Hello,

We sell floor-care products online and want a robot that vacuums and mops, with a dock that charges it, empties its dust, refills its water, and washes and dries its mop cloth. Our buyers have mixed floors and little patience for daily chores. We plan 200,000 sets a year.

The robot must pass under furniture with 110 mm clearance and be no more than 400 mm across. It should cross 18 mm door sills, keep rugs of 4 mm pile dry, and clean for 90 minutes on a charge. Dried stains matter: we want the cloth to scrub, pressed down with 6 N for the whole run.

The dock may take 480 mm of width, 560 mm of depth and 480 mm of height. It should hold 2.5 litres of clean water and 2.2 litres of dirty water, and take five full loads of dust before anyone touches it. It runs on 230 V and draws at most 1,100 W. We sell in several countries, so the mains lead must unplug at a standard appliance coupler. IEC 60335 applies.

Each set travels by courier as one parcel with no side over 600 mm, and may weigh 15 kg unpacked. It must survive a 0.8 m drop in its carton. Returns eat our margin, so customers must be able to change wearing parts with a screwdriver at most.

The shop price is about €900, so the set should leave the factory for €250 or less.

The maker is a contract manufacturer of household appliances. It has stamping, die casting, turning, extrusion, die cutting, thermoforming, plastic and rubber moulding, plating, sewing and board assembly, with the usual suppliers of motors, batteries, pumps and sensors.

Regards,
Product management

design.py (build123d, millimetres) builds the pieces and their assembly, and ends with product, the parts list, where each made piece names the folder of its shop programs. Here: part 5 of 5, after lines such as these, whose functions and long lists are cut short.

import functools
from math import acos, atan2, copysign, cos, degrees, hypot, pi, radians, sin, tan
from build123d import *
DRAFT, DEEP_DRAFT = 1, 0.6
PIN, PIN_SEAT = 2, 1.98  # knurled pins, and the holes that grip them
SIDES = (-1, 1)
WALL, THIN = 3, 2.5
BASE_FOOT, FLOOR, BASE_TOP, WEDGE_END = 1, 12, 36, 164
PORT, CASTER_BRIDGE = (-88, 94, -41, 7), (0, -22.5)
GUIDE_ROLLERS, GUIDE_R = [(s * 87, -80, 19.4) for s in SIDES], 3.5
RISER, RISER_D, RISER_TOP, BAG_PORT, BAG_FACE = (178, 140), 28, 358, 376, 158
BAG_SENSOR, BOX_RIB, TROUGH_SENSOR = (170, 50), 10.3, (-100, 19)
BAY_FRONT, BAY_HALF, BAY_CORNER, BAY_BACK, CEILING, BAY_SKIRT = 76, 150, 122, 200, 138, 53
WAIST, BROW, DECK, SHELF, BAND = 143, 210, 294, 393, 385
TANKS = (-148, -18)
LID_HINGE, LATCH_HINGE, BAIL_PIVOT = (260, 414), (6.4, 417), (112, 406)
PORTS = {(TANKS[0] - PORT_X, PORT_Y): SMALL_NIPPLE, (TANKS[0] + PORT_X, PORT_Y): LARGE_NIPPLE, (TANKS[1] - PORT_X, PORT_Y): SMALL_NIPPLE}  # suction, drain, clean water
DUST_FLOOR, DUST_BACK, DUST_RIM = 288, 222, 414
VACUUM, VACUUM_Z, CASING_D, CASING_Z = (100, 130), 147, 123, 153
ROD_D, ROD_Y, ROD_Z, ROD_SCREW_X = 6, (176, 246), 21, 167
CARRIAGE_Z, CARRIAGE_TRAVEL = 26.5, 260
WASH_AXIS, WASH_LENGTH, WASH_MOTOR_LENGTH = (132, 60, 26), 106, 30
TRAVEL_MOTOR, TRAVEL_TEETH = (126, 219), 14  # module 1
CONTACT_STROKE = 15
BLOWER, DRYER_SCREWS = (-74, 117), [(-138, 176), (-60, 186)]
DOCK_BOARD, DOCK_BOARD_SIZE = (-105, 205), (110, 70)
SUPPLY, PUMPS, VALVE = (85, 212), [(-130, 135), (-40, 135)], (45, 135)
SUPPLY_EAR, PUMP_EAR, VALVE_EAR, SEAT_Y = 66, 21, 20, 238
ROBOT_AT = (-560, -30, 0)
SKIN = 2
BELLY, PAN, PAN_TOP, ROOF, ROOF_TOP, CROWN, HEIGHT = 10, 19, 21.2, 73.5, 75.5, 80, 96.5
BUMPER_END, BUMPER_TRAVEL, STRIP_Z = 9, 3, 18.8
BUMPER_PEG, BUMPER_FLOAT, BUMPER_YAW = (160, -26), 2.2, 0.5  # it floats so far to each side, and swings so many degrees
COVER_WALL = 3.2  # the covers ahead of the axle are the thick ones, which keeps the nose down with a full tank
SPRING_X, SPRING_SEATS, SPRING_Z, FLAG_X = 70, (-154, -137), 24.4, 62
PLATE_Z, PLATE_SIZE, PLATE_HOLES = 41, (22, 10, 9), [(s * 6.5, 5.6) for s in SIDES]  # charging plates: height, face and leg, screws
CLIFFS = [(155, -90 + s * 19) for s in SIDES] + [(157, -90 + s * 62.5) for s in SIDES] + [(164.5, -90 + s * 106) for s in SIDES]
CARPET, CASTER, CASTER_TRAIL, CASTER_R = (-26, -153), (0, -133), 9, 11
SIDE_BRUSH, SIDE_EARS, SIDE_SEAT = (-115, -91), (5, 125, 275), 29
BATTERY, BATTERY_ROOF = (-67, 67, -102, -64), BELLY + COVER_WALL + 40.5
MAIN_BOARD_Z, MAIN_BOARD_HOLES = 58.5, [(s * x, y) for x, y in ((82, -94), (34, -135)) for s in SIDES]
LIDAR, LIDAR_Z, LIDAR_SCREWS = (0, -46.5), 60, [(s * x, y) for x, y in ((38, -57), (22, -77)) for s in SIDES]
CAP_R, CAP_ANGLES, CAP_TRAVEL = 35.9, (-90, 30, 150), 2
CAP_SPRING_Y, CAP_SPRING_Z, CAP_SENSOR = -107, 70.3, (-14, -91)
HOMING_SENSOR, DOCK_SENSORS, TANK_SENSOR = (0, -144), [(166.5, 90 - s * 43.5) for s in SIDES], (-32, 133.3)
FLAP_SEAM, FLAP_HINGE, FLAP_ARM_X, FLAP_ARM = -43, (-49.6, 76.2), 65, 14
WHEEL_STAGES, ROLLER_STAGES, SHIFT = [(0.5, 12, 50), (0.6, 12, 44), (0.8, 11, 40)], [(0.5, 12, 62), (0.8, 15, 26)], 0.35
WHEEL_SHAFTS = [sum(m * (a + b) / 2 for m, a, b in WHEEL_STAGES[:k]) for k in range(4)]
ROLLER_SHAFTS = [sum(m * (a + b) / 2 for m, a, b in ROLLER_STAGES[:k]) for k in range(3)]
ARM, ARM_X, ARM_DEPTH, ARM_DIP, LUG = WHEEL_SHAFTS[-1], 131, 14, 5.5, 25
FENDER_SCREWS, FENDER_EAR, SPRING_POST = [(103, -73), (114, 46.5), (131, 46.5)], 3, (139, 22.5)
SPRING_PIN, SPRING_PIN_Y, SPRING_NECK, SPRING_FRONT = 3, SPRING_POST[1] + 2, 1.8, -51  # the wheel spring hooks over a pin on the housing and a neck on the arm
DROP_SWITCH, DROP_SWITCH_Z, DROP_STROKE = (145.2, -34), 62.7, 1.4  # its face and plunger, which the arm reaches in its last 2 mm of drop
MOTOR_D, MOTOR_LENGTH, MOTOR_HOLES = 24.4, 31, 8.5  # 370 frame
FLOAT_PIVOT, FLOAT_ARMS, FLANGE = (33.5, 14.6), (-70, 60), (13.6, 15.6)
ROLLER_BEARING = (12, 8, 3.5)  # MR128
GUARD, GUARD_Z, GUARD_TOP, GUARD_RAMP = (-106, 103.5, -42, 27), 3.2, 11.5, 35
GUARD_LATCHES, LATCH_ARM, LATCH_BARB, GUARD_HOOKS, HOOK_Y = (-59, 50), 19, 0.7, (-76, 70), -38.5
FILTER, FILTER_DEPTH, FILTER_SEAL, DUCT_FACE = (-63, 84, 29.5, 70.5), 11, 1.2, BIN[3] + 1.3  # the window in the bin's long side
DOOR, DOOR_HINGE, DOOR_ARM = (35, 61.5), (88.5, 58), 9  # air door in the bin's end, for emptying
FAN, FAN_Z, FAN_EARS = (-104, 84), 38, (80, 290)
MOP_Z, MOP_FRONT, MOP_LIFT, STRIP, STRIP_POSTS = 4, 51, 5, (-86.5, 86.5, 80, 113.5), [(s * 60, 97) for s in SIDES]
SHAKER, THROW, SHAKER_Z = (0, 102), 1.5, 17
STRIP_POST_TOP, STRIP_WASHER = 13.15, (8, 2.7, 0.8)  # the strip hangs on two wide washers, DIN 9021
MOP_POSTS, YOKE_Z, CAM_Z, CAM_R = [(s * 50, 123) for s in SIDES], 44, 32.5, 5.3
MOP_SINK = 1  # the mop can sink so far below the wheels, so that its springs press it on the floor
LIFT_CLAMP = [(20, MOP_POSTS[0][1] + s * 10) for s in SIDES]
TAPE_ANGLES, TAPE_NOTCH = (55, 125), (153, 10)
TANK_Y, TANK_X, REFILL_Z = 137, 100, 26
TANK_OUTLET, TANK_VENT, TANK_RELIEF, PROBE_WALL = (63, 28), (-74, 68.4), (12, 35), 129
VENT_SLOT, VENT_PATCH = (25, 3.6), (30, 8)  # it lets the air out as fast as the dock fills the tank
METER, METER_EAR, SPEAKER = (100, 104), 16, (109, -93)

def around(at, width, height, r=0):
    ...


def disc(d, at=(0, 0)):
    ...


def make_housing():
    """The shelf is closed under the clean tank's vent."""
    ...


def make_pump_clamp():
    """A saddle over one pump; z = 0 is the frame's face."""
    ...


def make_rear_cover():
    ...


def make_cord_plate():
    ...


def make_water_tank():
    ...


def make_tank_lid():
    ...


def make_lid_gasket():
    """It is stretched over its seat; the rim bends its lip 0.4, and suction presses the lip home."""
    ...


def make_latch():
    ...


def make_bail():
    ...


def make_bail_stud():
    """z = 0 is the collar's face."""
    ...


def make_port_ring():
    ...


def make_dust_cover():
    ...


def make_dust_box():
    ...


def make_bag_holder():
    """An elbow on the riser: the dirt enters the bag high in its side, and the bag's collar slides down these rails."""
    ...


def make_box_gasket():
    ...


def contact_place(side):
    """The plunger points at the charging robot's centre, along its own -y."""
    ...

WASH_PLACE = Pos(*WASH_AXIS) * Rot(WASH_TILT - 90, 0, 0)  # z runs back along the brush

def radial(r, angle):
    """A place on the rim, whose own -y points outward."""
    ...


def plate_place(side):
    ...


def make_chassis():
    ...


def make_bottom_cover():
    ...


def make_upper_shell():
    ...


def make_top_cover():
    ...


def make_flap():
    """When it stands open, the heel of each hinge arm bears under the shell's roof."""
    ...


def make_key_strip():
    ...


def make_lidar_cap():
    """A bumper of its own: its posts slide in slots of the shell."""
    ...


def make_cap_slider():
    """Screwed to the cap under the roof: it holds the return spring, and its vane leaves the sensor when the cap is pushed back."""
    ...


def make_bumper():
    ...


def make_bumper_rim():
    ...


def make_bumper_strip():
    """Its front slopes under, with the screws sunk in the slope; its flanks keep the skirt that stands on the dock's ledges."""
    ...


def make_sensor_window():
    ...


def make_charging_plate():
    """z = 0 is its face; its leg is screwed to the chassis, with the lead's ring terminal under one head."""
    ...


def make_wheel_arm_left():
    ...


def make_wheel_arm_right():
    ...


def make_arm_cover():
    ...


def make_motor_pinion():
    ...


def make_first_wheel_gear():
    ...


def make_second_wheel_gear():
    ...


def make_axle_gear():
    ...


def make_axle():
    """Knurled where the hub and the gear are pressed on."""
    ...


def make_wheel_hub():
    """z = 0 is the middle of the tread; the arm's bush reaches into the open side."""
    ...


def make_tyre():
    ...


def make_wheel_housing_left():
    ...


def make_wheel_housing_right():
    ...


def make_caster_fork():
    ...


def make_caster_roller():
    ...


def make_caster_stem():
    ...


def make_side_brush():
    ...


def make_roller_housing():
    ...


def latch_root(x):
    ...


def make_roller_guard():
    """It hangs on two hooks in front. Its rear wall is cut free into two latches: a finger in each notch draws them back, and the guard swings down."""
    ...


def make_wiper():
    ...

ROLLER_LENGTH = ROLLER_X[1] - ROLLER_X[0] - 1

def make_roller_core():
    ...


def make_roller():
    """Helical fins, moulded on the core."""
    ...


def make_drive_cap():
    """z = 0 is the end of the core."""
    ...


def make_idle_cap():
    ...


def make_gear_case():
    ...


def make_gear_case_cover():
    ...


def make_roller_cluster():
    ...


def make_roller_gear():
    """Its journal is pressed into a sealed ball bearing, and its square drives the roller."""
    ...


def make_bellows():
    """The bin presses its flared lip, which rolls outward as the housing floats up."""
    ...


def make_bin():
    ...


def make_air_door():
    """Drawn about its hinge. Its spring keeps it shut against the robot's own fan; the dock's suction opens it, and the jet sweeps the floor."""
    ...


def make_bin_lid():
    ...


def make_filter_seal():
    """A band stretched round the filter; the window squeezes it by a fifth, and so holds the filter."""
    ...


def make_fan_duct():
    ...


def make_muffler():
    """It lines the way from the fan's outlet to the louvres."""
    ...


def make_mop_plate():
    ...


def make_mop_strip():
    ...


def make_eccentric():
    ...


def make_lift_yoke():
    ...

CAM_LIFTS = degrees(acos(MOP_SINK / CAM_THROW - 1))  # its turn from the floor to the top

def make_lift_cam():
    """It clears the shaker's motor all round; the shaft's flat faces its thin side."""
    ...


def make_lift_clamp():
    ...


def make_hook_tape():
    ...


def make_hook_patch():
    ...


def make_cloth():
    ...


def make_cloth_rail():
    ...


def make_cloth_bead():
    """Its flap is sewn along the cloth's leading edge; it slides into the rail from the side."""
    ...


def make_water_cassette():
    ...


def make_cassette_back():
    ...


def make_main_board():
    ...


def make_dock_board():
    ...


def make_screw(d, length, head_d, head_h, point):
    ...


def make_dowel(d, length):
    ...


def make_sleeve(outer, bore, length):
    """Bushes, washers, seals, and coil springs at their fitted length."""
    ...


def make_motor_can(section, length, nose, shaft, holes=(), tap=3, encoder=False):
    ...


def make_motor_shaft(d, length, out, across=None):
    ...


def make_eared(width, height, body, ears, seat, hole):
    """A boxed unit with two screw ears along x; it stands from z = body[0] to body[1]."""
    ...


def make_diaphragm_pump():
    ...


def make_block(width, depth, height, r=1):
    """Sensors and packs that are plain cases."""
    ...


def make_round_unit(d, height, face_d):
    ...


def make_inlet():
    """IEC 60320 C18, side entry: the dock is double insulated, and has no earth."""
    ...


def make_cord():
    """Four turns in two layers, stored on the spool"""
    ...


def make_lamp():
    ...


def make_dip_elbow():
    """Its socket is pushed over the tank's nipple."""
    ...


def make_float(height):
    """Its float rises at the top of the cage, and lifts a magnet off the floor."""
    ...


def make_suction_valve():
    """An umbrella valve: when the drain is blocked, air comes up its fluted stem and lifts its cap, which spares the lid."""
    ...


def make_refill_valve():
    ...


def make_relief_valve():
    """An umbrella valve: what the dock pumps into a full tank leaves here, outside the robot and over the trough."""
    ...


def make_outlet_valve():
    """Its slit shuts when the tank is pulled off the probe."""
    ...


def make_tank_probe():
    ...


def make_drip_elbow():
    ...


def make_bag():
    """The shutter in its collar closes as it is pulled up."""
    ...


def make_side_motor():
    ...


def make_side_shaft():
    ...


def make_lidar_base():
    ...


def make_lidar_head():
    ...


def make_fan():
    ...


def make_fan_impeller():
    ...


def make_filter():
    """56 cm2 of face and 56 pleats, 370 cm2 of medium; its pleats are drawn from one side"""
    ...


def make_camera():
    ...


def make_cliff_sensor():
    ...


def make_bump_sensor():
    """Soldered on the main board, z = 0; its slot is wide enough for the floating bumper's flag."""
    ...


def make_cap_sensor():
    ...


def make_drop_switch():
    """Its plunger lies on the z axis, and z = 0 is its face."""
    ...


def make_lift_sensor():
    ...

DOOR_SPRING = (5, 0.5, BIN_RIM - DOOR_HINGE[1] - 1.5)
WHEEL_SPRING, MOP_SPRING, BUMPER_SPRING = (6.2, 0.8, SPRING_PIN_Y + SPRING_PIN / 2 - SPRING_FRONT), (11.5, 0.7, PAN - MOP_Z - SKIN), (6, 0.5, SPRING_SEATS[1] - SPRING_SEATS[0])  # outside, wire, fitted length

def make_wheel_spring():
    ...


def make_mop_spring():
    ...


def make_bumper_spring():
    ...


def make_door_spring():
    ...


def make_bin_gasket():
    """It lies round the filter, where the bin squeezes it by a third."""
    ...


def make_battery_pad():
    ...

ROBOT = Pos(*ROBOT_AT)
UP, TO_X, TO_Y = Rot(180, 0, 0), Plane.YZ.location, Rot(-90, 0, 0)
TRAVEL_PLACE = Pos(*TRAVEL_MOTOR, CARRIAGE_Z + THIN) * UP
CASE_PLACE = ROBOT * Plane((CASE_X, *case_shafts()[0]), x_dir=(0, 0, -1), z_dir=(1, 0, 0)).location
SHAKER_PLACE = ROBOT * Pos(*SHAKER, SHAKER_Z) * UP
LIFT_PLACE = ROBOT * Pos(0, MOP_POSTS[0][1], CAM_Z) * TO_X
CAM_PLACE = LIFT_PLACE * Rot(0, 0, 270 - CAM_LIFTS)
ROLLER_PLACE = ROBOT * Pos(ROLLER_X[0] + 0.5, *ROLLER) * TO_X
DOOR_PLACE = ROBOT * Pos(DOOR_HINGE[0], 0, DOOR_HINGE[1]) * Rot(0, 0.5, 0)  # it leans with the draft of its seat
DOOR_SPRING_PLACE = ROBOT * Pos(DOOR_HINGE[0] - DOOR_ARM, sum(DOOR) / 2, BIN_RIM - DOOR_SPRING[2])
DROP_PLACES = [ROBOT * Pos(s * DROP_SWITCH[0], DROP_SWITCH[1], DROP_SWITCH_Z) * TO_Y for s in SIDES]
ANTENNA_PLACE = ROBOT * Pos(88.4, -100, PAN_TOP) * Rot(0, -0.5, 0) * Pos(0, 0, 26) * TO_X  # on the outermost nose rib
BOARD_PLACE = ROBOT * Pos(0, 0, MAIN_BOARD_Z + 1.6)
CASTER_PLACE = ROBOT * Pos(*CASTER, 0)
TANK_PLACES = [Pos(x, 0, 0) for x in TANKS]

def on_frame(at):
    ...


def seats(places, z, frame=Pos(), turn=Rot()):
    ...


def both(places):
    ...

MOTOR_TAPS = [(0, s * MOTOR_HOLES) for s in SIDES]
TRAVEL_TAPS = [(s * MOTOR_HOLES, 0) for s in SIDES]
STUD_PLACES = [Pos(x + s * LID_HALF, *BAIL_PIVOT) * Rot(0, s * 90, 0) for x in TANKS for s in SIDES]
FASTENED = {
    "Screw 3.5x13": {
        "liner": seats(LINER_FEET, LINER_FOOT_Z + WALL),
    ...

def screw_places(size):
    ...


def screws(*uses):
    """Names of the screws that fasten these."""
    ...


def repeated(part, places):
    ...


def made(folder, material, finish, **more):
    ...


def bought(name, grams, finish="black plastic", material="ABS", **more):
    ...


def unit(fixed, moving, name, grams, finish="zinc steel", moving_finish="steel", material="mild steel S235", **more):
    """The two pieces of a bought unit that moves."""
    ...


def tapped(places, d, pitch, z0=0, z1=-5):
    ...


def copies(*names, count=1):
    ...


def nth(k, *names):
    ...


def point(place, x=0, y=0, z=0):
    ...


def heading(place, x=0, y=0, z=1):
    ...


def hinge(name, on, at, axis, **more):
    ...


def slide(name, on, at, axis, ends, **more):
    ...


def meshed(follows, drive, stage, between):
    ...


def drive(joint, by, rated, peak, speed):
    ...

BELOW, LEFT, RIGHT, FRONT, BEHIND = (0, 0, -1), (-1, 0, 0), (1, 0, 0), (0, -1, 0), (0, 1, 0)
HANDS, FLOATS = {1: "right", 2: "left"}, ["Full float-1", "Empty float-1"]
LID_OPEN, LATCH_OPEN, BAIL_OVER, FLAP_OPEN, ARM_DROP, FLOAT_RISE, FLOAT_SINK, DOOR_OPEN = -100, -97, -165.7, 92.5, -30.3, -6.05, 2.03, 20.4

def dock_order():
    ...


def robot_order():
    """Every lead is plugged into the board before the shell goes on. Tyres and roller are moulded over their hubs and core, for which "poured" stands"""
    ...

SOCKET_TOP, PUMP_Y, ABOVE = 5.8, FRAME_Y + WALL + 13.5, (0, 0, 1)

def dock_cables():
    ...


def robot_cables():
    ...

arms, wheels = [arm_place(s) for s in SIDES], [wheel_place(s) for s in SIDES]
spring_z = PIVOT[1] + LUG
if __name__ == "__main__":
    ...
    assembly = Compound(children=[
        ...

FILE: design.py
        Pos(DOCK_BOARD[0], SEAT_Y, DOCK_BOARD[1]) * TO_Y * make_dock_board(),  # Dock board-1
        on_frame(SUPPLY) * make_eared(120, 64, (2, 34), SUPPLY_EAR, 9, 3.3),  # Power supply-1
        on_frame(VALVE) * make_eared(30, 26, (2, 28), VALVE_EAR, 9, 3.3),  # Diverter valve-1
        on_frame(PUMPS[0]) * make_diaphragm_pump(),  # Air pump-1
        on_frame(PUMPS[1]) * make_diaphragm_pump(),  # Water pump-1
        *repeated(make_pump_clamp(), [on_frame(at) for at in PUMPS]),  # Pump clamp
        Pos() * make_housing(),  # Housing-1
        Pos() * make_lamp(),  # Status lamp-1
        *repeated(make_port_ring(), seats(PORTS, SHELF)),  # Port ring
        Pos() * make_rear_cover(),  # Rear cover-1
        Pos() * make_cord_plate(),  # Cord plate-1
        Pos() * make_cord(),  # Mains cord-1
        Pos() * make_inlet(),  # Mains inlet-1
        Pos() * make_dust_box(),  # Dust box-1
        Pos() * make_box_gasket(),  # Box gasket-1
        Pos() * make_bag(),  # Dust bag-1
        Pos() * make_bag_holder(),  # Bag holder-1
        Pos(*BAG_SENSOR, DUST_FLOOR + WALL + 4) * UP * make_round_unit(8, 10, 4),  # Bag sensor-1
        Pos(TROUGH_SENSOR[0], WEDGE_END, FLOOR - 1) * Rot(DRAFT, 0, 0) * Pos(0, 1.5, 1.2) * make_block(16, 3, TROUGH_SENSOR[1] + 6 - FLOOR),  # Trough sensor-1
        Pos() * make_dust_cover(),  # Dust cover-1
        *repeated(make_water_tank(), TANK_PLACES),  # Water tank
        TANK_PLACES[0] * make_float(138),  # Full float-1
        TANK_PLACES[1] * make_float(40),  # Empty float-1
        Pos() * make_dip_elbow(),  # Dip elbow-1
        *repeated(make_suction_valve(), TANK_PLACES),  # Suction valve
        *repeated(make_tank_lid(), TANK_PLACES),  # Tank lid
        *repeated(make_lid_gasket(), TANK_PLACES),  # Lid gasket
        *repeated(make_latch(), TANK_PLACES),  # Latch
        *repeated(make_bail(), TANK_PLACES),  # Bail
        *repeated(make_bail_stud(), STUD_PLACES),  # Bail stud
        *repeated(make_dowel(PIN, 40), [Pos(x - 20, *at) * TO_X for x in TANKS for at in (LID_HINGE, LATCH_HINGE)]),  # Pin 2x40
        ROBOT * make_chassis(),  # Chassis-1
        ROBOT * make_bottom_cover(),  # Bottom cover-1
        ROBOT * make_upper_shell(),  # Upper shell-1
        ROBOT * make_top_cover(),  # Top cover-1
        ROBOT * make_flap(),  # Flap-1
        ROBOT * make_key_strip(),  # Key strip-1
        ROBOT * make_lidar_cap(),  # Lidar cap-1
        ROBOT * make_cap_slider(),  # Cap slider-1
        BOARD_PLACE * Pos(*CAP_SENSOR) * make_cap_sensor(),  # Cap sensor-1
        BOARD_PLACE * Pos(*HOMING_SENSOR) * make_block(18, 6, 6),  # Homing sensor-1
        *repeated(make_block(10, 5, 38), [ROBOT * radial(*at) * Pos(0, 0, PAN_TOP) for at in DOCK_SENSORS]),  # Dock sensor
        ROBOT * Pos(*TANK_SENSOR, PAN_TOP) * make_block(10, 4, 48),  # Tank sensor-1
        ROBOT * make_lidar_base(),  # Lidar-1
        ROBOT * make_lidar_head(),  # Lidar head-1
        ROBOT * make_bumper(),  # Bumper-1
        ROBOT * make_bumper_rim(),  # Bumper rim-1
        ROBOT * make_bumper_strip(),  # Bumper strip-1
        ROBOT * make_sensor_window(),  # Sensor window-1
        *repeated(make_bumper_spring(), [ROBOT * Pos(s * SPRING_X, SPRING_SEATS[0], SPRING_Z) * TO_Y for s in SIDES] + [ROBOT * Pos(0, CAP_SPRING_Y, CAP_SPRING_Z) * TO_Y]),  # Bumper spring
        *repeated(make_bump_sensor(), [BOARD_PLACE * Pos(s * FLAG_X, 0, 0) for s in SIDES]),  # Bump sensor
        *repeated(make_charging_plate(), [ROBOT * plate_place(s) * Pos(0, 0, PLATE_Z) * TO_Y for s in SIDES]),  # Charging plate
        *repeated(make_cliff_sensor(), [ROBOT * radial(*at) for at in CLIFFS]),  # Cliff sensor
        ROBOT * Pos(*CARPET, 14.2) * make_round_unit(13, 13, 9),  # Carpet sensor-1
        ROBOT * Pos(-157.5, -42, PAN_TOP) * make_block(7, 16, 35),  # Wall sensor-1
        ROBOT * make_camera(),  # Camera-1
        ROBOT * Pos(*SPEAKER, PAN_TOP + 9) * UP * make_round_unit(28, 9, 22),  # Speaker-1
        ROBOT * Pos(0, (BATTERY[2] + BATTERY[3]) / 2, BELLY + COVER_WALL) * make_block(BATTERY[1] - BATTERY[0], BATTERY[3] - BATTERY[2], 38.5, 4),  # Battery-1
        ROBOT * Pos(-10, (BATTERY[2] + BATTERY[3]) / 2, BATTERY_ROOF - 3) * make_battery_pad(),  # Battery pad-1
        ROBOT * Pos(0, 0, MAIN_BOARD_Z) * make_main_board(),  # Main board-1
        ANTENNA_PLACE * make_block(26, 10, 0.3),  # Antenna-1
        arms[0] * make_wheel_arm_right(),  # Wheel arm right-1
        arms[1] * make_wheel_arm_left(),  # Wheel arm left-1
        *repeated(make_arm_cover(), arms),  # Arm cover
        *repeated(make_motor_can(disc(MOTOR_D), MOTOR_LENGTH, (6.4, 1.6), 2, MOTOR_TAPS, encoder=True), arms),  # Wheel motor
        *repeated(make_motor_shaft(2, MOTOR_LENGTH, 7), arms),  # Wheel motor shaft
        *repeated(make_motor_pinion(), [arm * Pos(0, 0, 2.2) for arm in arms] + [CASE_PLACE * Pos(0, 0, 7.8)]),  # Motor pinion
        *repeated(make_first_wheel_gear(), [arm * Pos(WHEEL_SHAFTS[1], 0, 0) for arm in arms]),  # First wheel gear
        *repeated(make_second_wheel_gear(), [arm * Pos(WHEEL_SHAFTS[2], 0, 0) for arm in arms]),  # Second wheel gear
        *repeated(make_axle_gear(), [arm * Pos(ARM, 0, 0) for arm in arms]),  # Axle gear
        *repeated(make_dowel(PIN, 16), [arm * Pos(t, 0, 0) for arm in arms for t in WHEEL_SHAFTS[1:3]] + [CASE_PLACE * Pos(ROLLER_SHAFTS[1], 0, 0)]),  # Pin 2x16
        *repeated(make_sleeve(9, 6.06, 16), [arm * Pos(ARM, 0, -8) for arm in arms]),  # Axle bush
        *repeated(make_axle(), [arm * Pos(ARM, 0, 0) for arm in arms]),  # Axle
        *repeated(make_wheel_hub(), wheels),  # Wheel hub
        *repeated(make_tyre(), wheels),  # Tyre
        ROBOT * make_wheel_housing_right(),  # Wheel housing right-1
        ROBOT * make_wheel_housing_left(),  # Wheel housing left-1
        *repeated(make_wheel_spring(), [ROBOT * Pos(s * SPRING_POST[0], SPRING_FRONT, spring_z) * TO_Y for s in SIDES]),  # Wheel spring
        *repeated(make_drop_switch(), DROP_PLACES),  # Drop switch
        *repeated(make_dowel(2, 5), [place * Pos(0, 0, -DROP_STROKE) for place in DROP_PLACES]),  # Drop plunger
        CASTER_PLACE * make_caster_fork(),  # Caster fork-1
        CASTER_PLACE * Pos(0, CASTER_TRAIL, CASTER_R) * TO_X * make_caster_roller(),  # Caster roller-1
        CASTER_PLACE * Pos(-15, CASTER_TRAIL, CASTER_R) * TO_X * make_dowel(3, 30),  # Pin 3x30-1
        CASTER_PLACE * Pos(0, 0, 28.9) * make_caster_stem(),  # Caster stem-1
        ROBOT * make_side_motor(),  # Side brush motor-1
        ROBOT * Pos(*SIDE_BRUSH, 0) * make_side_shaft(),  # Side brush shaft-1
        ROBOT * Pos(*SIDE_BRUSH, 0) * make_side_brush(),  # Side brush-1
        ROBOT * make_roller_housing(),  # Roller housing-1
        ROBOT * make_roller_guard(),  # Roller guard-1
        ROBOT * make_wiper(),  # Wiper-1
        ROBOT * make_bellows(),  # Bellows-1
        ROBOT * make_gear_case(),  # Gear case-1
        ROBOT * make_gear_case_cover(),  # Gear case cover-1
        CASE_PLACE * make_motor_can(disc(MOTOR_D), MOTOR_LENGTH, (6.4, 1.6), 2, MOTOR_TAPS),  # Roller motor-1
        CASE_PLACE * make_motor_shaft(2, MOTOR_LENGTH, 11.5),  # Roller motor shaft-1
        CASE_PLACE * Pos(ROLLER_SHAFTS[1], 0, 0) * make_roller_cluster(),  # Roller cluster-1
        CASE_PLACE * Pos(ROLLER_SHAFTS[2], 0, 0) * make_roller_gear(),  # Roller gear-1
        CASE_PLACE * Pos(ROLLER_SHAFTS[2], 0, SKIN - ROLLER_BEARING[2]) * make_sleeve(ROLLER_BEARING[0], 10.05, ROLLER_BEARING[2]),  # Bearing outer ring-1
        CASE_PLACE * Pos(ROLLER_SHAFTS[2], 0, SKIN - ROLLER_BEARING[2]) * make_sleeve(10, *ROLLER_BEARING[1:]),  # Bearing inner ring-1
        ROLLER_PLACE * make_roller_core(),  # Roller core-1
        ROLLER_PLACE * make_roller(),  # Roller-1
        ROLLER_PLACE * Pos(0, 0, ROLLER_LENGTH) * make_drive_cap(),  # Drive cap-1
        ROLLER_PLACE * UP * make_idle_cap(),  # Idle cap-1
        ROLLER_PLACE * Pos(0, 0, -10.5) * make_sleeve(12, 8, 6),  # Roller bush-1
        ROBOT * make_bin(),  # Bin-1
        ROBOT * make_bin_lid(),  # Bin lid-1
        ROBOT * make_filter(),  # Filter-1
        ROBOT * make_filter_seal(),  # Filter seal-1
        DOOR_PLACE * make_air_door(),  # Air door-1
        DOOR_SPRING_PLACE * make_door_spring(),  # Door spring-1
        ROBOT * make_fan_duct(),  # Fan duct-1
        ROBOT * Pos(0, DUCT_FACE, PAN_TOP) * Rot(89.5, 0, 0) * Pos(0, -PAN_TOP, 0) * make_bin_gasket(),  # Bin gasket-1
        ROBOT * make_fan(),  # Fan-1
        ROBOT * make_fan_impeller(),  # Fan impeller-1
        ROBOT * Pos(FAN[0] - 42, FAN[1] - 32, FAN_Z + 1) * TO_X * make_muffler(),  # Muffler-1
        ROBOT * make_mop_plate(),  # Mop plate-1
        ROBOT * make_mop_strip(),  # Mop strip-1
        *repeated(make_sleeve(*STRIP_WASHER), seats(STRIP_POSTS, STRIP_POST_TOP, ROBOT)),  # Washer
        SHAKER_PLACE * make_motor_can(disc(MOTOR_D), 19, (6, 1.5), 2, MOTOR_TAPS, 2),  # Shaker motor-1
        SHAKER_PLACE * make_motor_shaft(2, 19, 10.5),  # Shaker motor shaft-1
        ROBOT * Pos(*SHAKER, MOP_Z + SKIN + 0.4) * make_eccentric(),  # Eccentric-1
        *repeated(make_mop_spring(), seats(MOP_POSTS, MOP_Z + SKIN, ROBOT)),  # Mop spring
        ROBOT * make_lift_yoke(),  # Lift yoke-1
        LIFT_PLACE * Pos(0, 0, 4.6) * UP * make_motor_can(around((0, 0), 12, 10, 1), 24, (4, 0.7), 3),  # Lift motor-1
        CAM_PLACE * Pos(0, 0, 4.6) * UP * make_motor_shaft(3, 24, 8, 2.5),  # Lift motor shaft-1
        CAM_PLACE * make_lift_cam(),  # Lift cam-1
        ROBOT * Pos(LIFT_CLAMP[0][0], MOP_POSTS[0][1], 0) * make_lift_clamp(),  # Lift clamp-1
        ROBOT * make_lift_sensor(),  # Lift sensor-1
        *repeated(make_hook_tape(), [ROBOT * Pos(0, 0, MOP_Z - 1) * Rot(0, 0, a) for a in TAPE_ANGLES]),  # Hook tape
        *repeated(make_hook_patch(), seats(both([(53, 91)]), MOP_Z - 1, ROBOT)),  # Hook patch
        ROBOT * make_cloth(),  # Cloth-1
        ROBOT * make_cloth_rail(),  # Cloth rail-1
        ROBOT * make_cloth_bead(),  # Cloth bead-1
        ROBOT * make_drip_elbow(),  # Drip elbow-1
        ROBOT * make_water_cassette(),  # Water cassette-1
        ROBOT * make_cassette_back(),  # Cassette back-1
        ROBOT * make_refill_valve(),  # Refill valve-1
        ROBOT * make_relief_valve(),  # Relief valve-1
        ROBOT * make_outlet_valve(),  # Outlet valve-1
        ROBOT * make_tank_probe(),  # Tank probe-1
        ROBOT * Pos(TANK_VENT[0], TANK_Y - 0.3, TANK_VENT[1]) * TO_Y * make_block(*VENT_PATCH, 0.3, 3),  # Vent membrane-1
        ROBOT * Pos(*METER, 0) * make_eared(25, 20, (PAN_TOP + 1, 52), METER_EAR, SIDE_SEAT, 2.5),  # Metering pump-1
        *repeated(make_screw(3.5, 13, 6.6, 2.9, True), screw_places("Screw 3.5x13")),  # Screw 3.5x13
        *repeated(make_screw(2.9, 13, 5.5, 2.4, True), screw_places("Screw 2.9x13")),  # Screw 2.9x13
        *repeated(make_screw(2.9, 9.5, 5.5, 2.4, True), screw_places("Screw 2.9x9.5")),  # Screw 2.9x9.5
        *repeated(make_screw(2.2, 6.5, 4.2, 1.8, True), screw_places("Screw 2.2x6.5")),  # Screw 2.2x6.5
        *repeated(make_screw(3, 6, 5.6, 2.4, False), screw_places("Screw M3x6")),  # Screw M3x6
        *repeated(make_screw(3, 5, 5.6, 2.4, False), screw_places("Screw M3x5")),  # Screw M3x5
        *repeated(make_screw(2, 5, 4, 1.6, False), screw_places("Screw M2x5")),  # Screw M2x5
    ])

    pairs = (1, 2)
    product = {
        "name": "Robot vacuum and mop with emptying, washing and filling dock",
        "yearly": 200000,
        "pieces": {
            "Base": made("base", "ABS", "#2e2e30 plastic"),
            "Floor duct": made("floor_duct", "ABS", "#6f7f92 plastic"),
            "Air duct": made("air_duct", "ABS", "#2e2e30 plastic"),
            "Port seal": made("port_seal", "TPE", "#1d1d1f rubber"),
            "Strainer": made("strainer", "PP", "#2e2e30 plastic"),
            "Ramp": made("ramp", "ABS", "#47484a plastic"),
            "Guide roller": made("guide_roller", "acetal (POM)", "#e8e6df plastic"),
            "Rack": made("rack", "acetal (POM)", "#2e2e30 plastic"),
            "Carriage": made("carriage", "acetal (POM)", "#1d1d1f plastic"),
            "Carriage hood": made("carriage_hood", "ABS", "#1d1d1f plastic"),
            "Seal plate": made("seal_plate", "acetal (POM)", "#2e2e30 plastic"),
            "Motor casing": made("motor_casing", "PA6-GF30 V0", "#2e2e30 plastic"),
            "Brush clip": made("brush_clip", "acetal (POM)", "#e2353a plastic"),
            "Travel pinion": made("travel_pinion", "acetal (POM)", "#e8e6df plastic"),
            "Bay liner": made("bay_liner", "ABS V0", "#2e2e30 plastic"),
            "Guide shelf left": made("guide_shelf_left", "ABS", "#2e2e30 plastic"),
            "Guide shelf right": made("guide_shelf_right", "ABS", "#2e2e30 plastic"),
            "Nozzle block": made("nozzle_block", "ABS", "#2e2e30 plastic"),
            "Dryer duct": made("dryer_duct", "PA6-GF30 V0", "#2e2e30 plastic"),
            "Motor cushion": made("motor_cushion", "rubber EPDM", "black rubber"),
            "Side panel left": made("side_panel_left", "ABS V0", "#626366 plastic"),
            "Side panel right": made("side_panel_right", "ABS V0", "#626366 plastic"),
            "Frame": made("frame", "ABS V0", "#2e2e30 plastic"),
            "Pump clamp": made("pump_clamp", "PP", "#2e2e30 plastic"),
            "Housing": made("housing", "ABS V0", "#626366 plastic"),
            "Port ring": made("port_ring", "rubber EPDM", "grey rubber"),
            "Rear cover": made("rear_cover", "ABS V0", "#47484a plastic"),
            "Cord plate": made("cord_plate", "ABS V0", "#47484a plastic"),
            "Dust box": made("dust_box", "ABS", "#2e2e30 plastic"),
            "Box gasket": made("box_gasket", "silicone", "grey rubber"),
            "Dust cover": made("dust_cover", "ABS", "#47484a plastic"),
            "Bag holder": made("bag_holder", "ABS", "#6f7f92 plastic"),
            "Water tank": made("water_tank", "ABS", "#47484a plastic"),
            "Tank lid": made("tank_lid", "ABS", "#55565a plastic"),
            "Lid gasket": made("lid_gasket", "silicone", "#1d1d1f rubber"),
            "Latch": made("latch", "acetal (POM)", "#55565a plastic"),
            "Bail": made("bail", "PC-ABS", "#747578 plastic"),
            "Bail stud": made("bail_stud", "acetal (POM)", "#47484a plastic"),
            "Chassis": made("chassis", "ABS", "#2e2e30 plastic"),
            "Bottom cover": made("bottom_cover", "ABS", "#37383a plastic"),
            "Upper shell": made("upper_shell", "PC-ABS", "#37383a plastic"),
            "Top cover": made("top_cover", "PC-ABS", "#232325 plastic"),
            "Flap": made("flap", "ABS", "#232325 plastic"),
            "Key strip": made("key_strip", "silicone", "#6a6b6e rubber"),
            "Lidar cap": made("lidar_cap", "PC-ABS", "#37383a plastic"),
            "Cap slider": made("cap_slider", "acetal (POM)", "#2e2e30 plastic"),
            "Bumper": made("bumper", "PC-ABS", "#37383a plastic"),
            "Bumper rim": made("bumper_rim", "PC-ABS", "#37383a plastic"),
            "Bumper strip": made("bumper_strip", "PC-ABS", "#1d1d1f plastic"),
            "Sensor window": made("sensor_window", "PC", "#101012 plastic"),
            "Wheel arm left": made("wheel_arm_left", "PA6-GF30", "#55565a plastic"),
            "Wheel arm right": made("wheel_arm_right", "PA6-GF30", "#55565a plastic"),
            "Arm cover": made("arm_cover", "PA6-GF30", "#55565a plastic"),
            "Motor pinion": made("motor_pinion", "acetal (POM)", "#e8e6df plastic"),
            "First wheel gear": made("first_wheel_gear", "PA6", "#e8e6df plastic"),
            "Second wheel gear": made("second_wheel_gear", "acetal (POM)", "#e8e6df plastic"),
            "Axle gear": made("axle_gear", "PA6", "#e8e6df plastic"),
            "Wheel hub": made("wheel_hub", "PA6-GF30", "#55565a plastic"),
            "Tyre": made("tyre", "TPE", "#2a2a2c rubber"),
            "Wheel housing left": made("wheel_housing_left", "PA6-GF30", "#2e2e30 plastic"),
            "Wheel housing right": made("wheel_housing_right", "PA6-GF30", "#2e2e30 plastic"),
            "Caster fork": made("caster_fork", "acetal (POM)", "#47484a plastic"),
            "Caster roller": made("caster_roller", "PA6", "#2e2e30 plastic"),
            "Side brush": made("side_brush", "TPE", "#232325 rubber"),
            "Roller housing": made("roller_housing", "ABS", "#55565a plastic"),
            "Roller guard": made("roller_guard", "ABS", "#55565a plastic"),
            "Bellows": made("bellows", "silicone", "grey rubber"),
            "Gear case": made("gear_case", "PA6-GF30", "#55565a plastic"),
            "Gear case cover": made("gear_case_cover", "PA6-GF30", "#55565a plastic"),
            "Roller cluster": made("roller_cluster", "PA6", "#e8e6df plastic"),
            "Roller gear": made("roller_gear", "acetal (POM)", "#e8e6df plastic"),
            "Roller": made("roller", "TPE", "#e5382f rubber"),
            "Drive cap": made("drive_cap", "ABS", "#55565a plastic"),
            "Idle cap": made("idle_cap", "acetal (POM)", "#55565a plastic"),
            "Bin": made("bin", "PC", "clear"),
            "Bin lid": made("bin_lid", "PC", "clear"),

            "Air door": made("air_door", "acetal (POM)", "#2e2e30 plastic"),
            "Filter seal": made("filter_seal", "silicone", "grey rubber"),
            "Fan duct": made("fan_duct", "ABS", "#2e2e30 plastic"),
            "Mop plate": made("mop_plate", "ABS", "#232325 plastic"),
            "Mop strip": made("mop_strip", "PA6-GF30", "#2e2e30 plastic"),
            "Eccentric": made("eccentric", "acetal (POM)", "#e8e6df plastic"),
            "Lift yoke": made("lift_yoke", "PA6-GF30", "#2e2e30 plastic"),
            "Lift cam": made("lift_cam", "acetal (POM)", "#e8e6df plastic"),
            "Lift clamp": made("lift_clamp", "acetal (POM)", "#2e2e30 plastic"),
            "Water cassette": made("water_cassette", "ABS", "#37383a plastic"),
            "Cassette back": made("cassette_back", "ABS", "#37383a plastic"),
            "Riser": made("riser", "PVC", "grey plastic"),
            "Roller core": made("roller_core", "ABS", "grey plastic"),
            "Wiper": made("wiper", "rubber EPDM", "#d9d9d6 rubber"),
            "Cloth rail": made("cloth_rail", "ABS", "#232325 plastic"),
            "Cloth bead": made("cloth_bead", "PP", "#d9d9d6 plastic"),
            "Guide rod": made("guide_rod", "stainless steel 304", "blackened steel"),
            "Axle": made("axle", "cold-heading steel C10C", "zinc steel"),
            "Caster stem": made("caster_stem", "cold-heading steel C10C", "zinc steel"),
            "Wheel spring": made("wheel_spring", "spring steel", "steel"),
            "Mop spring": made("mop_spring", "stainless steel 304", "steel"),
            "Bumper spring": made("bumper_spring", "spring steel", "steel"),
            "Door spring": made("door_spring", "stainless steel 304", "steel"),
            "Muffler": made("muffler", "foam", "#2b2b2b foam"),
            "Bin gasket": made("bin_gasket", "foam", "#2b2b2b foam"),
            "Battery pad": made("battery_pad", "foam", "#2b2b2b foam"),
            "Hook tape": made("hook_tape", "fabric", "white fabric"),
            "Hook patch": made("hook_patch", "fabric", "white fabric"),
            "Cloth": made("cloth", "felt", "#e9e9e7 fabric"),
            "Charging plate": made("charging_plate", "phosphor bronze", "nickel"),
            "Main board": made("main_board", "FR4", "green"),
            "Dock board": made("dock_board", "FR4", "green"),
            **unit("Vacuum motor", "Vacuum impeller", "through-flow vacuum motor 230 V 1000 W with thermal cut-out", (1160, 140)),
            **unit("Dryer blower", "Dryer wheel", "radial blower with motor, 20 V 4 W", (65, 25), "black plastic", "black plastic", "PBT-GF30"),
            **unit("Travel motor", "Travel motor shaft", "gear motor 25 mm, 20 V 3 W, 70 rpm, 0.2 N m", (88, 8), threads=tapped(TRAVEL_TAPS, 3, 0.5)),
            **unit("Wash motor", "Wash motor shaft", "gear motor 15 x 16, 20 V 6 W, 735 rpm, 0.05 N m", (33, 2.2)),
            **unit("Contact holder", "Contact plunger", "spring-loaded charging contact 20 V 3 A, 15 mm stroke", (8, 12), "black plastic", "chrome", "brass C260"),
            "Heater": bought("PTC heater 230 V 60 W with thermostat and thermal fuse", 45, "aluminium", "aluminium 6063-T6"),
            "Power supply": bought("enclosed power supply 230 V to 20 V 3 A, with fuse and two mains relays", 330, material="PC V0"),
            "Mains inlet": bought("snap-in appliance inlet IEC 60320 C18, 250 V 10 A", 18, material="PBT-GF30 V0"),
            "Mains cord": bought("mains cord 1.8 m, 250 V 10 A, with plug and C17 connector", 150, "black rubber", "rubber CR"),
            "Air pump": bought("diaphragm air pump 20 V 5 W, 15 kPa suction", 75, "zinc steel"),
            "Water pump": bought("diaphragm water pump 20 V 5 W", 75, "zinc steel"),
            "Diverter valve": bought("twin 2/2 solenoid water valve with one inlet, both ways normally closed, 20 V 2 W", 60),
            "Hall sensor": bought("Hall sensor 3.3 V, potted", 2),
            "Full float": bought("magnet float in its cage, high level", 24, "white plastic"),
            "Empty float": bought("magnet float in its cage, low level", 9, "white plastic"),
            "Spray jet": bought("fan spray jet on a 4 mm tube", 1),
            "Beacon": bought("infrared homing beacon with 38 kHz receiver, 3.3 V", 3, material="PC"),
            "Trough sensor": bought("capacitive water level sensor 3.3 V, potted", 2),
            "Bag sensor": bought("infrared proximity sensor 3.3 V, sealed", 1, material="PC"),
            "Status lamp": bought("LED indicator with light guide 3.3 V 0.05 W", 2, material="PC"),
            "Drain elbow": bought("hose elbow for 8 x 5.5 hose", 1),
            "Dip elbow": bought("push-on elbow with barb for 6 x 4 hose", 0.6, "grey rubber", "TPE"),
            "Dust bag": bought("nonwoven dust bag 2.1 l, with side collar and closing slide", 35, "white fabric", "fabric"),
            "Wash brush": bought("tufted brush roller 18 x 100, with rubber drive socket", 16, material="PA6"),
            "Lip seal": bought("shaft seal 3 x 10 x 2", 0.3, "black rubber", "rubber NBR"),
            "Foot": {"bought": "FOOT 10x3"},
            "Magnet": {"bought": "MAGNET 6x3"},
            **unit("Wheel motor", "Wheel motor shaft", "DC motor 370, 14.4 V 4 W, 4500 rpm, with knurled shaft and quadrature Hall encoder", (59, 0.9), threads=tapped(MOTOR_TAPS, 3, 0.5)),
            **unit("Roller motor", "Roller motor shaft", "DC motor 370, 14.4 V 12 W, 11700 rpm, with knurled shaft", (55, 1), threads=tapped(MOTOR_TAPS, 3, 0.5)),
            **unit("Shaker motor", "Shaker motor shaft", "DC motor 310, 14.4 V 2 W, 3000 rpm, with knurled shaft", (29, 0.7), threads=tapped(MOTOR_TAPS, 2, 0.4)),
            **unit("Lift motor", "Lift motor shaft", "gear motor N20, 14.4 V 1 W, 20 rpm, 0.1 N m", (9, 1)),
            "Side brush motor": bought("side brush gear motor 14.4 V 2 W, 40:1", 52, "grey plastic"),
            "Side brush shaft": bought("side brush gear motor 14.4 V 2 W, 40:1", 3, "steel", "mild steel S235", threads=tapped([(0, 0)], 3, 0.5, 8.5, 15)),
            **unit("Lidar", "Lidar head", "360 degree lidar 5 V 2 W with belt motor", (115, 75), "black plastic", "black plastic", "PC"),
            **unit("Fan", "Fan impeller", "suction fan with brushless motor and driver, 14.4 V 45 W, 32000 rpm, 5500 Pa", (160, 30), "light grey plastic", "light grey plastic", "PBT-GF30"),
            "Battery": bought("lithium-ion battery pack 14.4 V 5200 mAh, 4S2P, with protection, thermistor and socket", 410, "#2f5f9e plastic"),
            "Metering pump": bought("peristaltic metering pump 14.4 V 1 W", 38, "light grey plastic"),
            "Camera": bought("line laser and infrared camera module 3.3 V 0.4 W", 24),
            "Cliff sensor": bought("infrared cliff sensor 3.3 V", 4, "#17171a plastic", "PC"),
            "Carpet sensor": bought("ultrasonic carpet sensor 5 V", 5, "aluminium"),
            "Wall sensor": bought("infrared wall sensor 3.3 V", 6, "#17171a plastic", "PC"),
            "Bump sensor": bought("slotted optical switch 3.3 V, 8 mm slot, board mount", 1.5),
            "Cap sensor": bought("slotted optical switch 3.3 V, 3 mm slot, board mount", 0.5),
            "Homing sensor": bought("twin infrared dock receiver with emitter, 3.3 V, board mount", 1, "#17171a plastic", "PC"),
            "Dock sensor": bought("infrared dock receiver with emitter, 3.3 V, tall", 2, "#17171a plastic", "PC"),
            "Tank sensor": bought("capacitive water level strip 3.3 V, potted", 3),
            "Antenna": bought("adhesive foil antenna 2.4 GHz with U.FL lead", 0.5),
            "Lift sensor": bought("slotted optical switch 3.3 V, tall", 2),
            **unit("Drop switch", "Drop plunger", "microswitch 3.3 V, sprung plunger", (0.9, 0.1), "black plastic", "white plastic", "PBT-GF30"),
            "Speaker": bought("loudspeaker 28 mm, 8 ohm 2 W", 12),
            "Filter": bought("pleated filter E11", 10, "white fabric", "PP"),
            "Refill valve": bought("duckbill valve 5 mm, with flange", 0.3, "grey rubber", "silicone"),
            "Relief valve": bought("umbrella valve 5 mm, opens at 3 kPa", 0.2, "grey rubber", "silicone"),
            "Suction valve": bought("umbrella valve 5 mm with fluted stem, opens at 6 kPa", 0.2, "grey rubber", "silicone"),
            "Outlet valve": bought("self-closing slit valve 6 mm, with flange", 0.3, "grey rubber", "silicone"),
            "Tank probe": bought("barbed bulkhead probe for 5 x 3 hose", 0.3, "white plastic", "acetal (POM)"),
            "Drip elbow": bought("hose elbow for 5 x 3 hose", 0.3, "white plastic", "acetal (POM)"),
            "Vent membrane": bought("polyester-backed adhesive vent 30 x 8, watertight to 0.5 bar", 0.1, "white plastic", "PET"),
            **unit("Bearing outer ring", "Bearing inner ring", "sealed ball bearing MR128-2RS, 8 x 12 x 3.5", (0.6, 0.4), "steel", material="bearing steel 100Cr6"),
            "Axle bush": bought("sintered bush 6 x 9 x 16", 4, "bronze", "sintered bronze"),
            "Roller bush": bought("sintered bush 8 x 12 x 6", 2.5, "bronze", "sintered bronze"),
            "Washer": bought("nylon washer DIN 9021 M2.5, 2.7 x 8 x 0.8", 0.04, "white plastic", "PA6"),
            **{f"Pin {d}x{length}": bought(f"knurled pin {d} x {length}", round(d * d * length / 160, 1), "steel", "stainless steel 304") for d, length in ((PIN, 10), (PIN, 16), (PIN, 40), (3, 30))},
            **{name: {"bought": ("ISO7045 " if "M" in name else "TAPPING ") + name.split()[1]} for name in FASTENED},
        },
        "bodies": {
            "dock": ["Base-1"],
            "carriage": copies("Carriage", "Carriage hood", "Seal plate", "Brush clip", "Magnet", "Spray jet", "Travel motor", "Wash motor", "Lip seal") + screws("hood", "seal plate", "travel motor"),
            "travel pinion": copies("Travel motor shaft", "Travel pinion"),
            "wash brush": copies("Wash motor shaft", "Wash brush"),
            "vacuum": ["Vacuum impeller-1"],
            "dryer": ["Dryer wheel-1"],
            **{f"contact {k}": [f"Contact plunger-{k}"] for k in pairs},
            **{f"guide roller {k}": [f"Guide roller-{k}"] for k in pairs},
            **{f"lid {k}": nth(k, "Tank lid", "Lid gasket") + [f"Pin 2x40-{2 * k}"] for k in pairs},
            **{f"latch {k}": [f"Latch-{k}"] for k in pairs},
            **{f"bail {k}": [f"Bail-{k}"] for k in pairs},
            "robot": copies("Chassis", "Bottom cover", "Upper shell", "Top cover", "Key strip", "Lidar", "Carpet sensor", "Wall sensor", "Camera", "Speaker", "Battery", "Battery pad", "Main board", "Antenna",
                            "Cap sensor", "Homing sensor", "Wheel housing right", "Wheel housing left", "Side brush motor", "Bin", "Bin lid", "Filter", "Filter seal", "Door spring", "Fan duct", "Bin gasket", "Fan", "Muffler",
                            "Lift motor", "Lift clamp", "Lift sensor", "Water cassette", "Cassette back", "Refill valve", "Relief valve", "Outlet valve", "Vent membrane", "Tank probe", "Tank sensor", "Metering pump")
            + copies("Bump sensor", "Dock sensor", "Charging plate", "Drop switch", "Wheel spring", "Mop spring", count=2) + copies("Bumper spring", count=3) + copies("Cliff sensor", count=6)
            + screws("bottom cover", "upper shell", "top cover", "main board", "fan", "wheel housings", "lidar", "plates", "camera", "small motors"),
            "lidar cap": copies("Lidar cap", "Cap slider") + screws("lidar cap"),
            "air door": ["Air door-1"],
            **{f"{hand} arm": [f"Wheel arm {hand}-1", f"Pin 2x16-{2 * k - 1}", f"Pin 2x16-{2 * k}"] + nth(k, "Arm cover", "Wheel motor", "Axle bush") + screws(f"{hand} arm", f"{hand} motor") for k, hand in HANDS.items()},
            **{f"{hand} wheel": nth(k, "Wheel hub", "Tyre", "Axle", "Axle gear") for k, hand in HANDS.items()},
            **{f"{hand} second gear": [f"Second wheel gear-{k}"] for k, hand in HANDS.items()},
            **{f"{hand} first gear": [f"First wheel gear-{k}"] for k, hand in HANDS.items()},
            **{f"{hand} rotor": nth(k, "Wheel motor shaft", "Motor pinion") for k, hand in HANDS.items()},
            **{f"{hand} drop switch": [f"Drop plunger-{k}"] for k, hand in HANDS.items()},
            "caster": copies("Caster fork", "Caster stem", "Pin 3x30"),
            "caster roller": ["Caster roller-1"],
            "side brush": copies("Side brush", "Side brush shaft") + screws("side brush"),
            "roller housing": copies("Roller housing", "Roller guard", "Wiper", "Bellows", "Gear case", "Gear case cover", "Roller motor", "Roller bush", "Bearing outer ring") + ["Pin 2x16-5"] + screws("gear case", "gear case cover", "roller motor"),
            "roller": copies("Roller", "Roller core", "Drive cap", "Idle cap", "Roller gear", "Bearing inner ring"),
            "roller cluster": ["Roller cluster-1"],
            "roller rotor": ["Roller motor shaft-1", "Motor pinion-3"],
            "lidar": ["Lidar head-1"],
            "fan": ["Fan impeller-1"],
            "mop lift": copies("Mop plate", "Shaker motor", "Lift yoke", "Drip elbow", "Cloth", "Cloth rail", "Cloth bead") + copies("Hook tape", count=2) + screws("yoke", "shaker", "bead stop"),
            "mop strip": ["Mop strip-1"] + copies("Hook patch", "Washer", count=2) + screws("mop strip"),
            "shaker": copies("Shaker motor shaft", "Eccentric"),
            "lift cam": copies("Lift motor shaft", "Lift cam"),
            "bumper": copies("Bumper", "Bumper rim", "Bumper strip", "Sensor window") + screws("bumper"),
            "flap": ["Flap-1"],
        },
        "joins": [
            *[[a, b, "weld"] for a, b in (("Floor duct-1", "Base-1"), ("Air duct-1", "Base-1"), ("Bumper rim-1", "Bumper-1"), ("Bin lid-1", "Bin-1"), ("Cassette back-1", "Water cassette-1"), ("Cloth rail-1", "Mop plate-1"))],
            *[[a, "Base-1", "glue"] for a in copies("Foot", count=4) + copies("Hall sensor", count=2) + copies("Riser", "Drain elbow", "Trough sensor")],
            *[[a, "Housing-1", "glue"] for a in ["Hall sensor-3", "Hall sensor-4", "Status lamp-1"] + copies("Port ring", count=3)],
            *[[a, "Housing-1", "rests"] for a in copies("Water tank", count=2) + ["Dust cover-1"]],
            ["Strainer-1", "Base-1", "rests"], ["Dust bag-1", "Dust box-1", "rests"], ["Mains cord-1", "Cord plate-1", "linked"],
            ["Ramp-1", "Base-1", "rests"],  # it hangs on two pegs and stands on the floor
            *[[a, "Ramp-1", "glue"] for a in copies("Pin 2x10", count=2)],
            *[[f"{a}-1", f"{b}-1", "press"] for a, b in (
                ("Port seal", "Base"), ("Travel pinion", "Travel motor shaft"), ("Box gasket", "Dust box"), ("Drip elbow", "Mop plate"), ("Caster stem", "Caster fork"), ("Pin 3x30", "Caster fork"),
                ("Bellows", "Roller housing"), ("Eccentric", "Shaker motor shaft"), ("Lift cam", "Lift motor shaft"), ("Refill valve", "Water cassette"),
                ("Relief valve", "Water cassette"), ("Outlet valve", "Cassette back"), ("Filter seal", "Filter"), ("Filter seal", "Bin"), ("Bearing outer ring", "Gear case"), ("Roller gear", "Bearing inner ring"))],
            *[[a, b, "press"] for k in pairs for a, b in (
                nth(k, "Lid gasket", "Tank lid"), nth(k, "Suction valve", "Water tank"), (f"Pin 2x40-{2 * k - 1}", f"Water tank-{k}"), (f"Pin 2x40-{2 * k}", f"Tank lid-{k}"),
                nth(k, "Motor pinion", "Wheel motor shaft"), nth(k, "Axle", "Wheel hub"), nth(k, "Axle gear", "Axle"),
                *[(name, f"Wheel arm {HANDS[k]}-1") for name in (f"Axle bush-{k}", f"Pin 2x16-{2 * k - 1}", f"Pin 2x16-{2 * k}")])],
            ["Dip elbow-1", "Water tank-2", "press"], ["Motor pinion-3", "Roller motor shaft-1", "press"], ["Pin 2x16-5", "Gear case-1", "press"],
            *[[a, "Chassis-1", "glue"] for a in copies("Cliff sensor", count=6) + copies("Dock sensor", count=2) + copies("Carpet sensor", "Wall sensor", "Speaker", "Lift sensor", "Tank sensor", "Antenna", "Battery pad")],
            *[[a, b, "glue"] for k in pairs for a, b in ((FLOATS[k - 1], f"Water tank-{k}"), (f"Drop switch-{k}", f"Wheel housing {HANDS[k]}-1"))],
            *[[a, "Main board-1", "solder"] for a in copies("Bump sensor", count=2) + copies("Cap sensor", "Homing sensor")],
            *[[*nth(k, "Tyre", "Wheel hub"), "overmould"] for k in pairs], ["Roller-1", "Roller core-1", "overmould"],
            ["Mains inlet-1", "Rear cover-1", "snap"], ["Brush clip-1", "Carriage-1", "snap"], ["Roller guard-1", "Roller housing-1", "snap"], ["Cassette back-1", "Upper shell-1", "snap"], ["Bin-1", "Chassis-1", "rests"], ["Bin-1", "Upper shell-1", "snap"],
            *[[f"{a}-1", f"{b}-1", "glue"] for a, b in (
                ("Beacon", "Nozzle block"), ("Spray jet", "Carriage hood"), ("Sensor window", "Bumper"), ("Wiper", "Roller guard"), ("Drive cap", "Roller core"), ("Muffler", "Fan"), ("Bin gasket", "Fan duct"),
                ("Bag holder", "Riser"), ("Bag sensor", "Dust box"), ("Vent membrane", "Cassette back"))],
            ["Cloth bead-1", "Cloth-1", "sew"],
            *[[f"Hook tape-{k}", "Mop plate-1", "glue"] for k in pairs], *[[f"Hook patch-{k}", "Mop strip-1", "glue"] for k in pairs],
            *[["Cloth-1", f"Hook tape-{k}", "glue"] for k in pairs],  # hook and loop
        ],
        "joints": [
            slide("carriage", "dock", (WASH_AXIS[0], ROD_Y[0], ROD_Z), RIGHT, [-CARRIAGE_TRAVEL, 0]),
            hinge("travel pinion", "carriage", point(TRAVEL_PLACE), (0, 0, 1)),
            hinge("wash brush", "carriage", WASH_AXIS, heading(WASH_PLACE)),
            hinge("vacuum", "dock", (*VACUUM, 250), (0, 0, 1)),
            hinge("dryer", "dock", (*BLOWER, CEILING + 12), (0, 0, 1)),
            *[slide(f"contact {k}", "dock", point(contact_place(s), y=-22), heading(contact_place(s), 0, 1, 0), [0, CONTACT_STROKE]) for k, s in zip(pairs, SIDES)],
            *[hinge(f"guide roller {k}", "dock", at, RIGHT) for k, at in zip(pairs, GUIDE_ROLLERS)],
            *[hinge(f"bail {k}", "dock", (x, *BAIL_PIVOT), RIGHT, range=[BAIL_OVER, 0], holds_by="hand") for k, x in zip(pairs, TANKS)],
            *[hinge(f"lid {k}", "dock", (x, *LID_HINGE), RIGHT, range=[LID_OPEN, 0], after={f"latch {k}": -8.5}, holds_by="hand") for k, x in zip(pairs, TANKS)],
            *[hinge(f"latch {k}", f"lid {k}", (x, *LATCH_HINGE), RIGHT, range=[LATCH_OPEN, 0], after={f"bail {k}": -90}, holds_by=nth(k, "Latch", "Water tank")) for k, x in zip(pairs, TANKS)],
            slide("robot", "dock", ROBOT_AT, FRONT, [0, 500], loose=True),  # it stands free on the floor, and its wheels drive and steer it
            *[joint for hand, arm in zip(HANDS.values(), arms) for joint in (
                hinge(f"{hand} arm", "robot", point(arm), RIGHT, range=[ARM_DROP, 0], lifted=True),
                *[hinge(f"{hand} {name}", f"{hand} arm", point(arm, t, 0, 5), RIGHT) for name, t in zip(("rotor", "first gear", "second gear", "wheel"), WHEEL_SHAFTS)])],
            *[slide(f"{hand} drop switch", "robot", point(place), BEHIND, [0, DROP_STROKE]) for hand, place in zip(HANDS.values(), DROP_PLACES)],
            hinge("caster", "robot", point(CASTER_PLACE, z=40), (0, 0, 1)),
            hinge("caster roller", "caster", point(CASTER_PLACE, 0, CASTER_TRAIL, CASTER_R), RIGHT),
            hinge("side brush", "robot", point(ROBOT, *SIDE_BRUSH, 18), (0, 0, 1)),
            hinge("roller housing", "robot", point(ROBOT, 0, *FLOAT_PIVOT), RIGHT, range=[FLOAT_RISE, FLOAT_SINK], lifted=True),
            *[hinge(name, "roller housing", point(CASE_PLACE, t, 0, 1), RIGHT) for name, t in zip(("roller rotor", "roller cluster", "roller"), ROLLER_SHAFTS)],
            hinge("lidar", "robot", point(ROBOT, *LIDAR, 68), (0, 0, 1)),
            hinge("fan", "robot", point(ROBOT, *FAN, FAN_Z + 20), (0, 0, 1)),
            hinge("lift cam", "robot", point(LIFT_PLACE), RIGHT),
            slide("mop lift", "robot", point(ROBOT, 0, MOP_POSTS[0][1], 30), (0, 0, 1), [-MOP_SINK, MOP_LIFT]),
            hinge("shaker", "mop lift", point(SHAKER_PLACE), (0, 0, 1)),
            slide("mop strip", "mop lift", point(ROBOT, 0, STRIP_POSTS[0][1], 12), RIGHT, [-THROW, THROW]),
            {**slide("bumper", "robot", point(ROBOT, 0, BUMPER_PEG[1], PAN), BEHIND, {"slide": [0, BUMPER_TRAVEL], "turn": [-BUMPER_YAW, BUMPER_YAW]}),
             "type": "turn-slide", "about": list(ABOVE), "after": {"bumper.slide": BUMPER_TRAVEL / 2}},
            slide("lidar cap", "robot", point(ROBOT, *LIDAR, ROOF), BEHIND, [0, CAP_TRAVEL]),
            hinge("air door", "robot", point(DOOR_PLACE, 0, sum(DOOR) / 2), BEHIND, range=[0, DOOR_OPEN]),
            hinge("flap", "robot", point(ROBOT, 0, *FLAP_HINGE), RIGHT, range=[0, FLAP_OPEN], holds_by="hand"),
        ],
        "stops": [
            *[{"joint": f"{hand} arm", "at": at, "between": [f"Wheel arm {hand}-1", other]} for hand in HANDS.values() for at, other in ((0, f"Wheel housing {hand}-1"), (ARM_DROP, "Chassis-1"))],
            *[{"joint": "roller housing", "at": at, "between": ["Roller housing-1", other]} for at, other in ((FLOAT_SINK, "Bottom cover-1"), (FLOAT_RISE, "Chassis-1"))],
            *[{"joint": "bumper.slide", "at": at, "between": ["Bumper-1", "Chassis-1"]} for at in (0, BUMPER_TRAVEL)],
            *[{"joint": "lidar cap", "at": at, "between": ["Lidar cap-1", "Upper shell-1"]} for at in (0, CAP_TRAVEL)],
            *[{"joint": "air door", "at": at, "between": ["Air door-1", other]} for at, other in ((0, "Bin-1"), (DOOR_OPEN, "Bin lid-1"))],
            {"joint": "mop lift", "at": -MOP_SINK, "between": ["Lift yoke-1", "Chassis-1"]},
            {"joint": "flap", "at": 0, "between": ["Flap-1", "Upper shell-1"]},
            *[{"joint": "flap", "at": FLAP_OPEN, "between": ["Flap-1", other]} for other in ("Upper shell-1", "Top cover-1")],
            *[{"joint": f"{name} {k}", "at": at, "between": nth(k, a, b)} for k in pairs for name, at, a, b in (
                ("lid", 0, "Lid gasket", "Water tank"), ("lid", LID_OPEN, "Tank lid", "Water tank"), ("latch", LATCH_OPEN, "Latch", "Tank lid"), ("bail", 0, "Bail", "Water tank"), ("bail", BAIL_OVER, "Bail", "Tank lid"))],
        ],
        "couples": [
            {"follows": "travel pinion", "drive": "carriage", "ratio": 360 / (pi * TRAVEL_TEETH), "between": ["Travel pinion-1", "Rack-1"]},
            *[couple for k, hand in HANDS.items() for couple in (
                meshed(f"{hand} second gear", f"{hand} wheel", WHEEL_STAGES[2], nth(k, "Second wheel gear", "Axle gear")),
                meshed(f"{hand} first gear", f"{hand} second gear", WHEEL_STAGES[1], nth(k, "First wheel gear", "Second wheel gear")),
                meshed(f"{hand} rotor", f"{hand} first gear", WHEEL_STAGES[0], nth(k, "Motor pinion", "First wheel gear")))],
            meshed("roller cluster", "roller", ROLLER_STAGES[1], copies("Roller cluster", "Roller gear")),
            meshed("roller rotor", "roller cluster", ROLLER_STAGES[0], ["Motor pinion-3", "Roller cluster-1"]),
        ],
        "loops": [{"between": ["mop strip", "shaker"], "type": "slot", "at": point(ROBOT, SHAKER[0], SHAKER[1] + THROW, 8.5), "axis": [0, 0, 1], "along": [0, 1, 0]}],
        "followers": [{"joint": "mop lift", "between": ["Lift yoke-1", "Lift cam-1"], "toward": -1},
                      *[{"joint": f"{hand} drop switch", "between": [f"Drop plunger-{k}", f"Wheel arm {hand}-1"], "toward": -1} for k, hand in HANDS.items()]],
        "limbs": [{"name": f"guard latch {k}", "of": "Roller guard-1", "box": [[min(x + copysign(6.3, x), latch_root(x)), GUARD[3] - SKIN - 1.35, 0], [max(x + copysign(6.3, x), latch_root(x)), GUARD[3] + 1, PAN]],
                   "at": point(ROBOT, latch_root(x), GUARD[3] - 1, (GUARD_Z + GUARD_TOP) / 2), "axis": [0, 0, copysign(1, x)], "range": [0, 3.4]} for k, x in enumerate(GUARD_LATCHES, 1)],
        "bends": [["Bellows-1", "Bin-1"], ["Side brush-1", "Roller guard-1"]],
        "springs": [spring for k, s in zip(pairs, SIDES) for spring in (
            {"copy": f"Wheel spring-{k}", "from": [f"{HANDS[k]} arm", point(ROBOT, s * SPRING_POST[0], SPRING_FRONT, spring_z)], "to": ["robot", point(ROBOT, s * SPRING_POST[0], SPRING_FRONT + WHEEL_SPRING[2], spring_z)]},
            {"copy": f"Bumper spring-{k}", "from": ["bumper", point(ROBOT, s * SPRING_X, SPRING_SEATS[0], SPRING_Z)], "to": ["robot", point(ROBOT, s * SPRING_X, SPRING_SEATS[1], SPRING_Z)]},
            {"copy": f"Mop spring-{k}", "from": ["mop lift", point(ROBOT, *MOP_POSTS[k - 1], MOP_Z + SKIN)], "to": ["robot", point(ROBOT, *MOP_POSTS[k - 1], PAN)]})] + [
            {"copy": "Bumper spring-3", "from": ["lidar cap", point(ROBOT, 0, CAP_SPRING_Y, CAP_SPRING_Z)], "to": ["robot", point(ROBOT, 0, CAP_SPRING_Y + BUMPER_SPRING[2], CAP_SPRING_Z)]},
            {"copy": "Door spring-1", "from": ["air door", point(DOOR_SPRING_PLACE)], "to": ["robot", point(DOOR_SPRING_PLACE, z=DOOR_SPRING[2])]}],
        "drives": [
            *[drive(f"{hand} wheel", nth(k, "Wheel motor", "Wheel motor shaft"), 0.25, 0.7, 480) for k, hand in HANDS.items()],
            drive("roller", copies("Roller motor", "Roller motor shaft"), 0.06, 0.15, 7800),
            drive("side brush", copies("Side brush motor", "Side brush shaft"), 0.03, 0.06, 2100),
            drive("lidar", copies("Lidar", "Lidar head"), 0.003, 0.008, 1800),
            drive("fan", copies("Fan", "Fan impeller"), 0.0095, 0.013, 192000),
            drive("shaker", copies("Shaker motor", "Shaker motor shaft"), 0.004, 0.012, 18000),
            drive("lift cam", copies("Lift motor", "Lift motor shaft"), 0.1, 0.2, 120),
            drive("carriage", copies("Travel motor", "Travel motor shaft"), 25, 50, 50),
            drive("wash brush", copies("Wash motor", "Wash motor shaft"), 0.05, 0.1, 4410),
            drive("vacuum", copies("Vacuum motor", "Vacuum impeller"), 0.2, 0.3, 190000),
            drive("dryer", copies("Dryer blower", "Dryer wheel"), 0.006, 0.01, 21000),
        ],
        # Dock, 230 V 5 A: inlet > fused power supply, whose two relays feed the vacuum motor and the heater (cables of the same names).
        # Dock, 20 V 3 A: power supply > dock board, fuse 4 A. Bridges of 0.33 and 0.7 A drive travel and wash motor by the carriage cable, low-side switches the air pump, water pump,
        #   both valve coils and the blower, and a high-side switch the contacts, once it has sensed the robot's load on them. 3.3 V 0.3 A from the board feeds the four Hall sensors,
        #   the trough and bag sensors, the lamp and the beacon, whose receiver takes the robot's orders. A full trough stops the water, a missing bag the vacuum motor.
        # Robot, 14.4 V 8 A: battery > main board, fuse 8 A; a 2 A, 16.76 V charger on the board takes 1.9 A from the two plates. Bridges drive both wheels (1 A), the roller (2.2 A)
        #   and the lift (0.33 A), low-side switches the side brush, shaker and pump; the fan has its own driver and a 10 A plug. The controller reads the currents of bridges and side brush,
        #   and stops what stalls. 5 V 2 A feeds lidar, carpet sensor and speaker; 3.3 V 2 A feeds wheel encoders, gyro, camera, and the cliff, wall, bump, cap, drop, lift, tank, homing
        #   and dock sensors, each on a controller input. At a key, a cliff or a dropped wheel the controller cuts the drives.
        "cables": dock_cables() + robot_cables(),
        "order": dock_order() + robot_order(),
        "show": [
            {"move": {"robot": 220, "left wheel": 360, "right wheel": 360, "caster roller": 1146, "roller": -1440, "side brush": 720, "lidar": 720, "fan": 1440, "shaker": 1440,
                      "carriage": -CARRIAGE_TRAVEL, "wash brush": 1440, "vacuum": 1440, "dryer": 720}, "seconds": 2.5, "steady": True},
            {"move": {"lift cam": round(CAM_LIFTS), "lidar": 1080, "bail 1": -90, "bail 2": -90, "flap": 90}, "seconds": 1},
            {"move": {"robot": 0, "left wheel": 0, "right wheel": 0, "caster": 180, "lidar": 1800, "carriage": 0, "wash brush": 0, "bail 1": 0, "bail 2": 0, "flap": 0}, "seconds": 2.5},
        ],
        "spec": {"grams": 13100, "volts": 230, "watts": 1100, "hot": {"Heater-1": 70},
                 "flows": [{"of": "air", "bar": 0.2, "in": [50, PORT[2] + 14, 12], "out": [*RISER, RISER_TOP - 8], "bore": 15}]},
    }
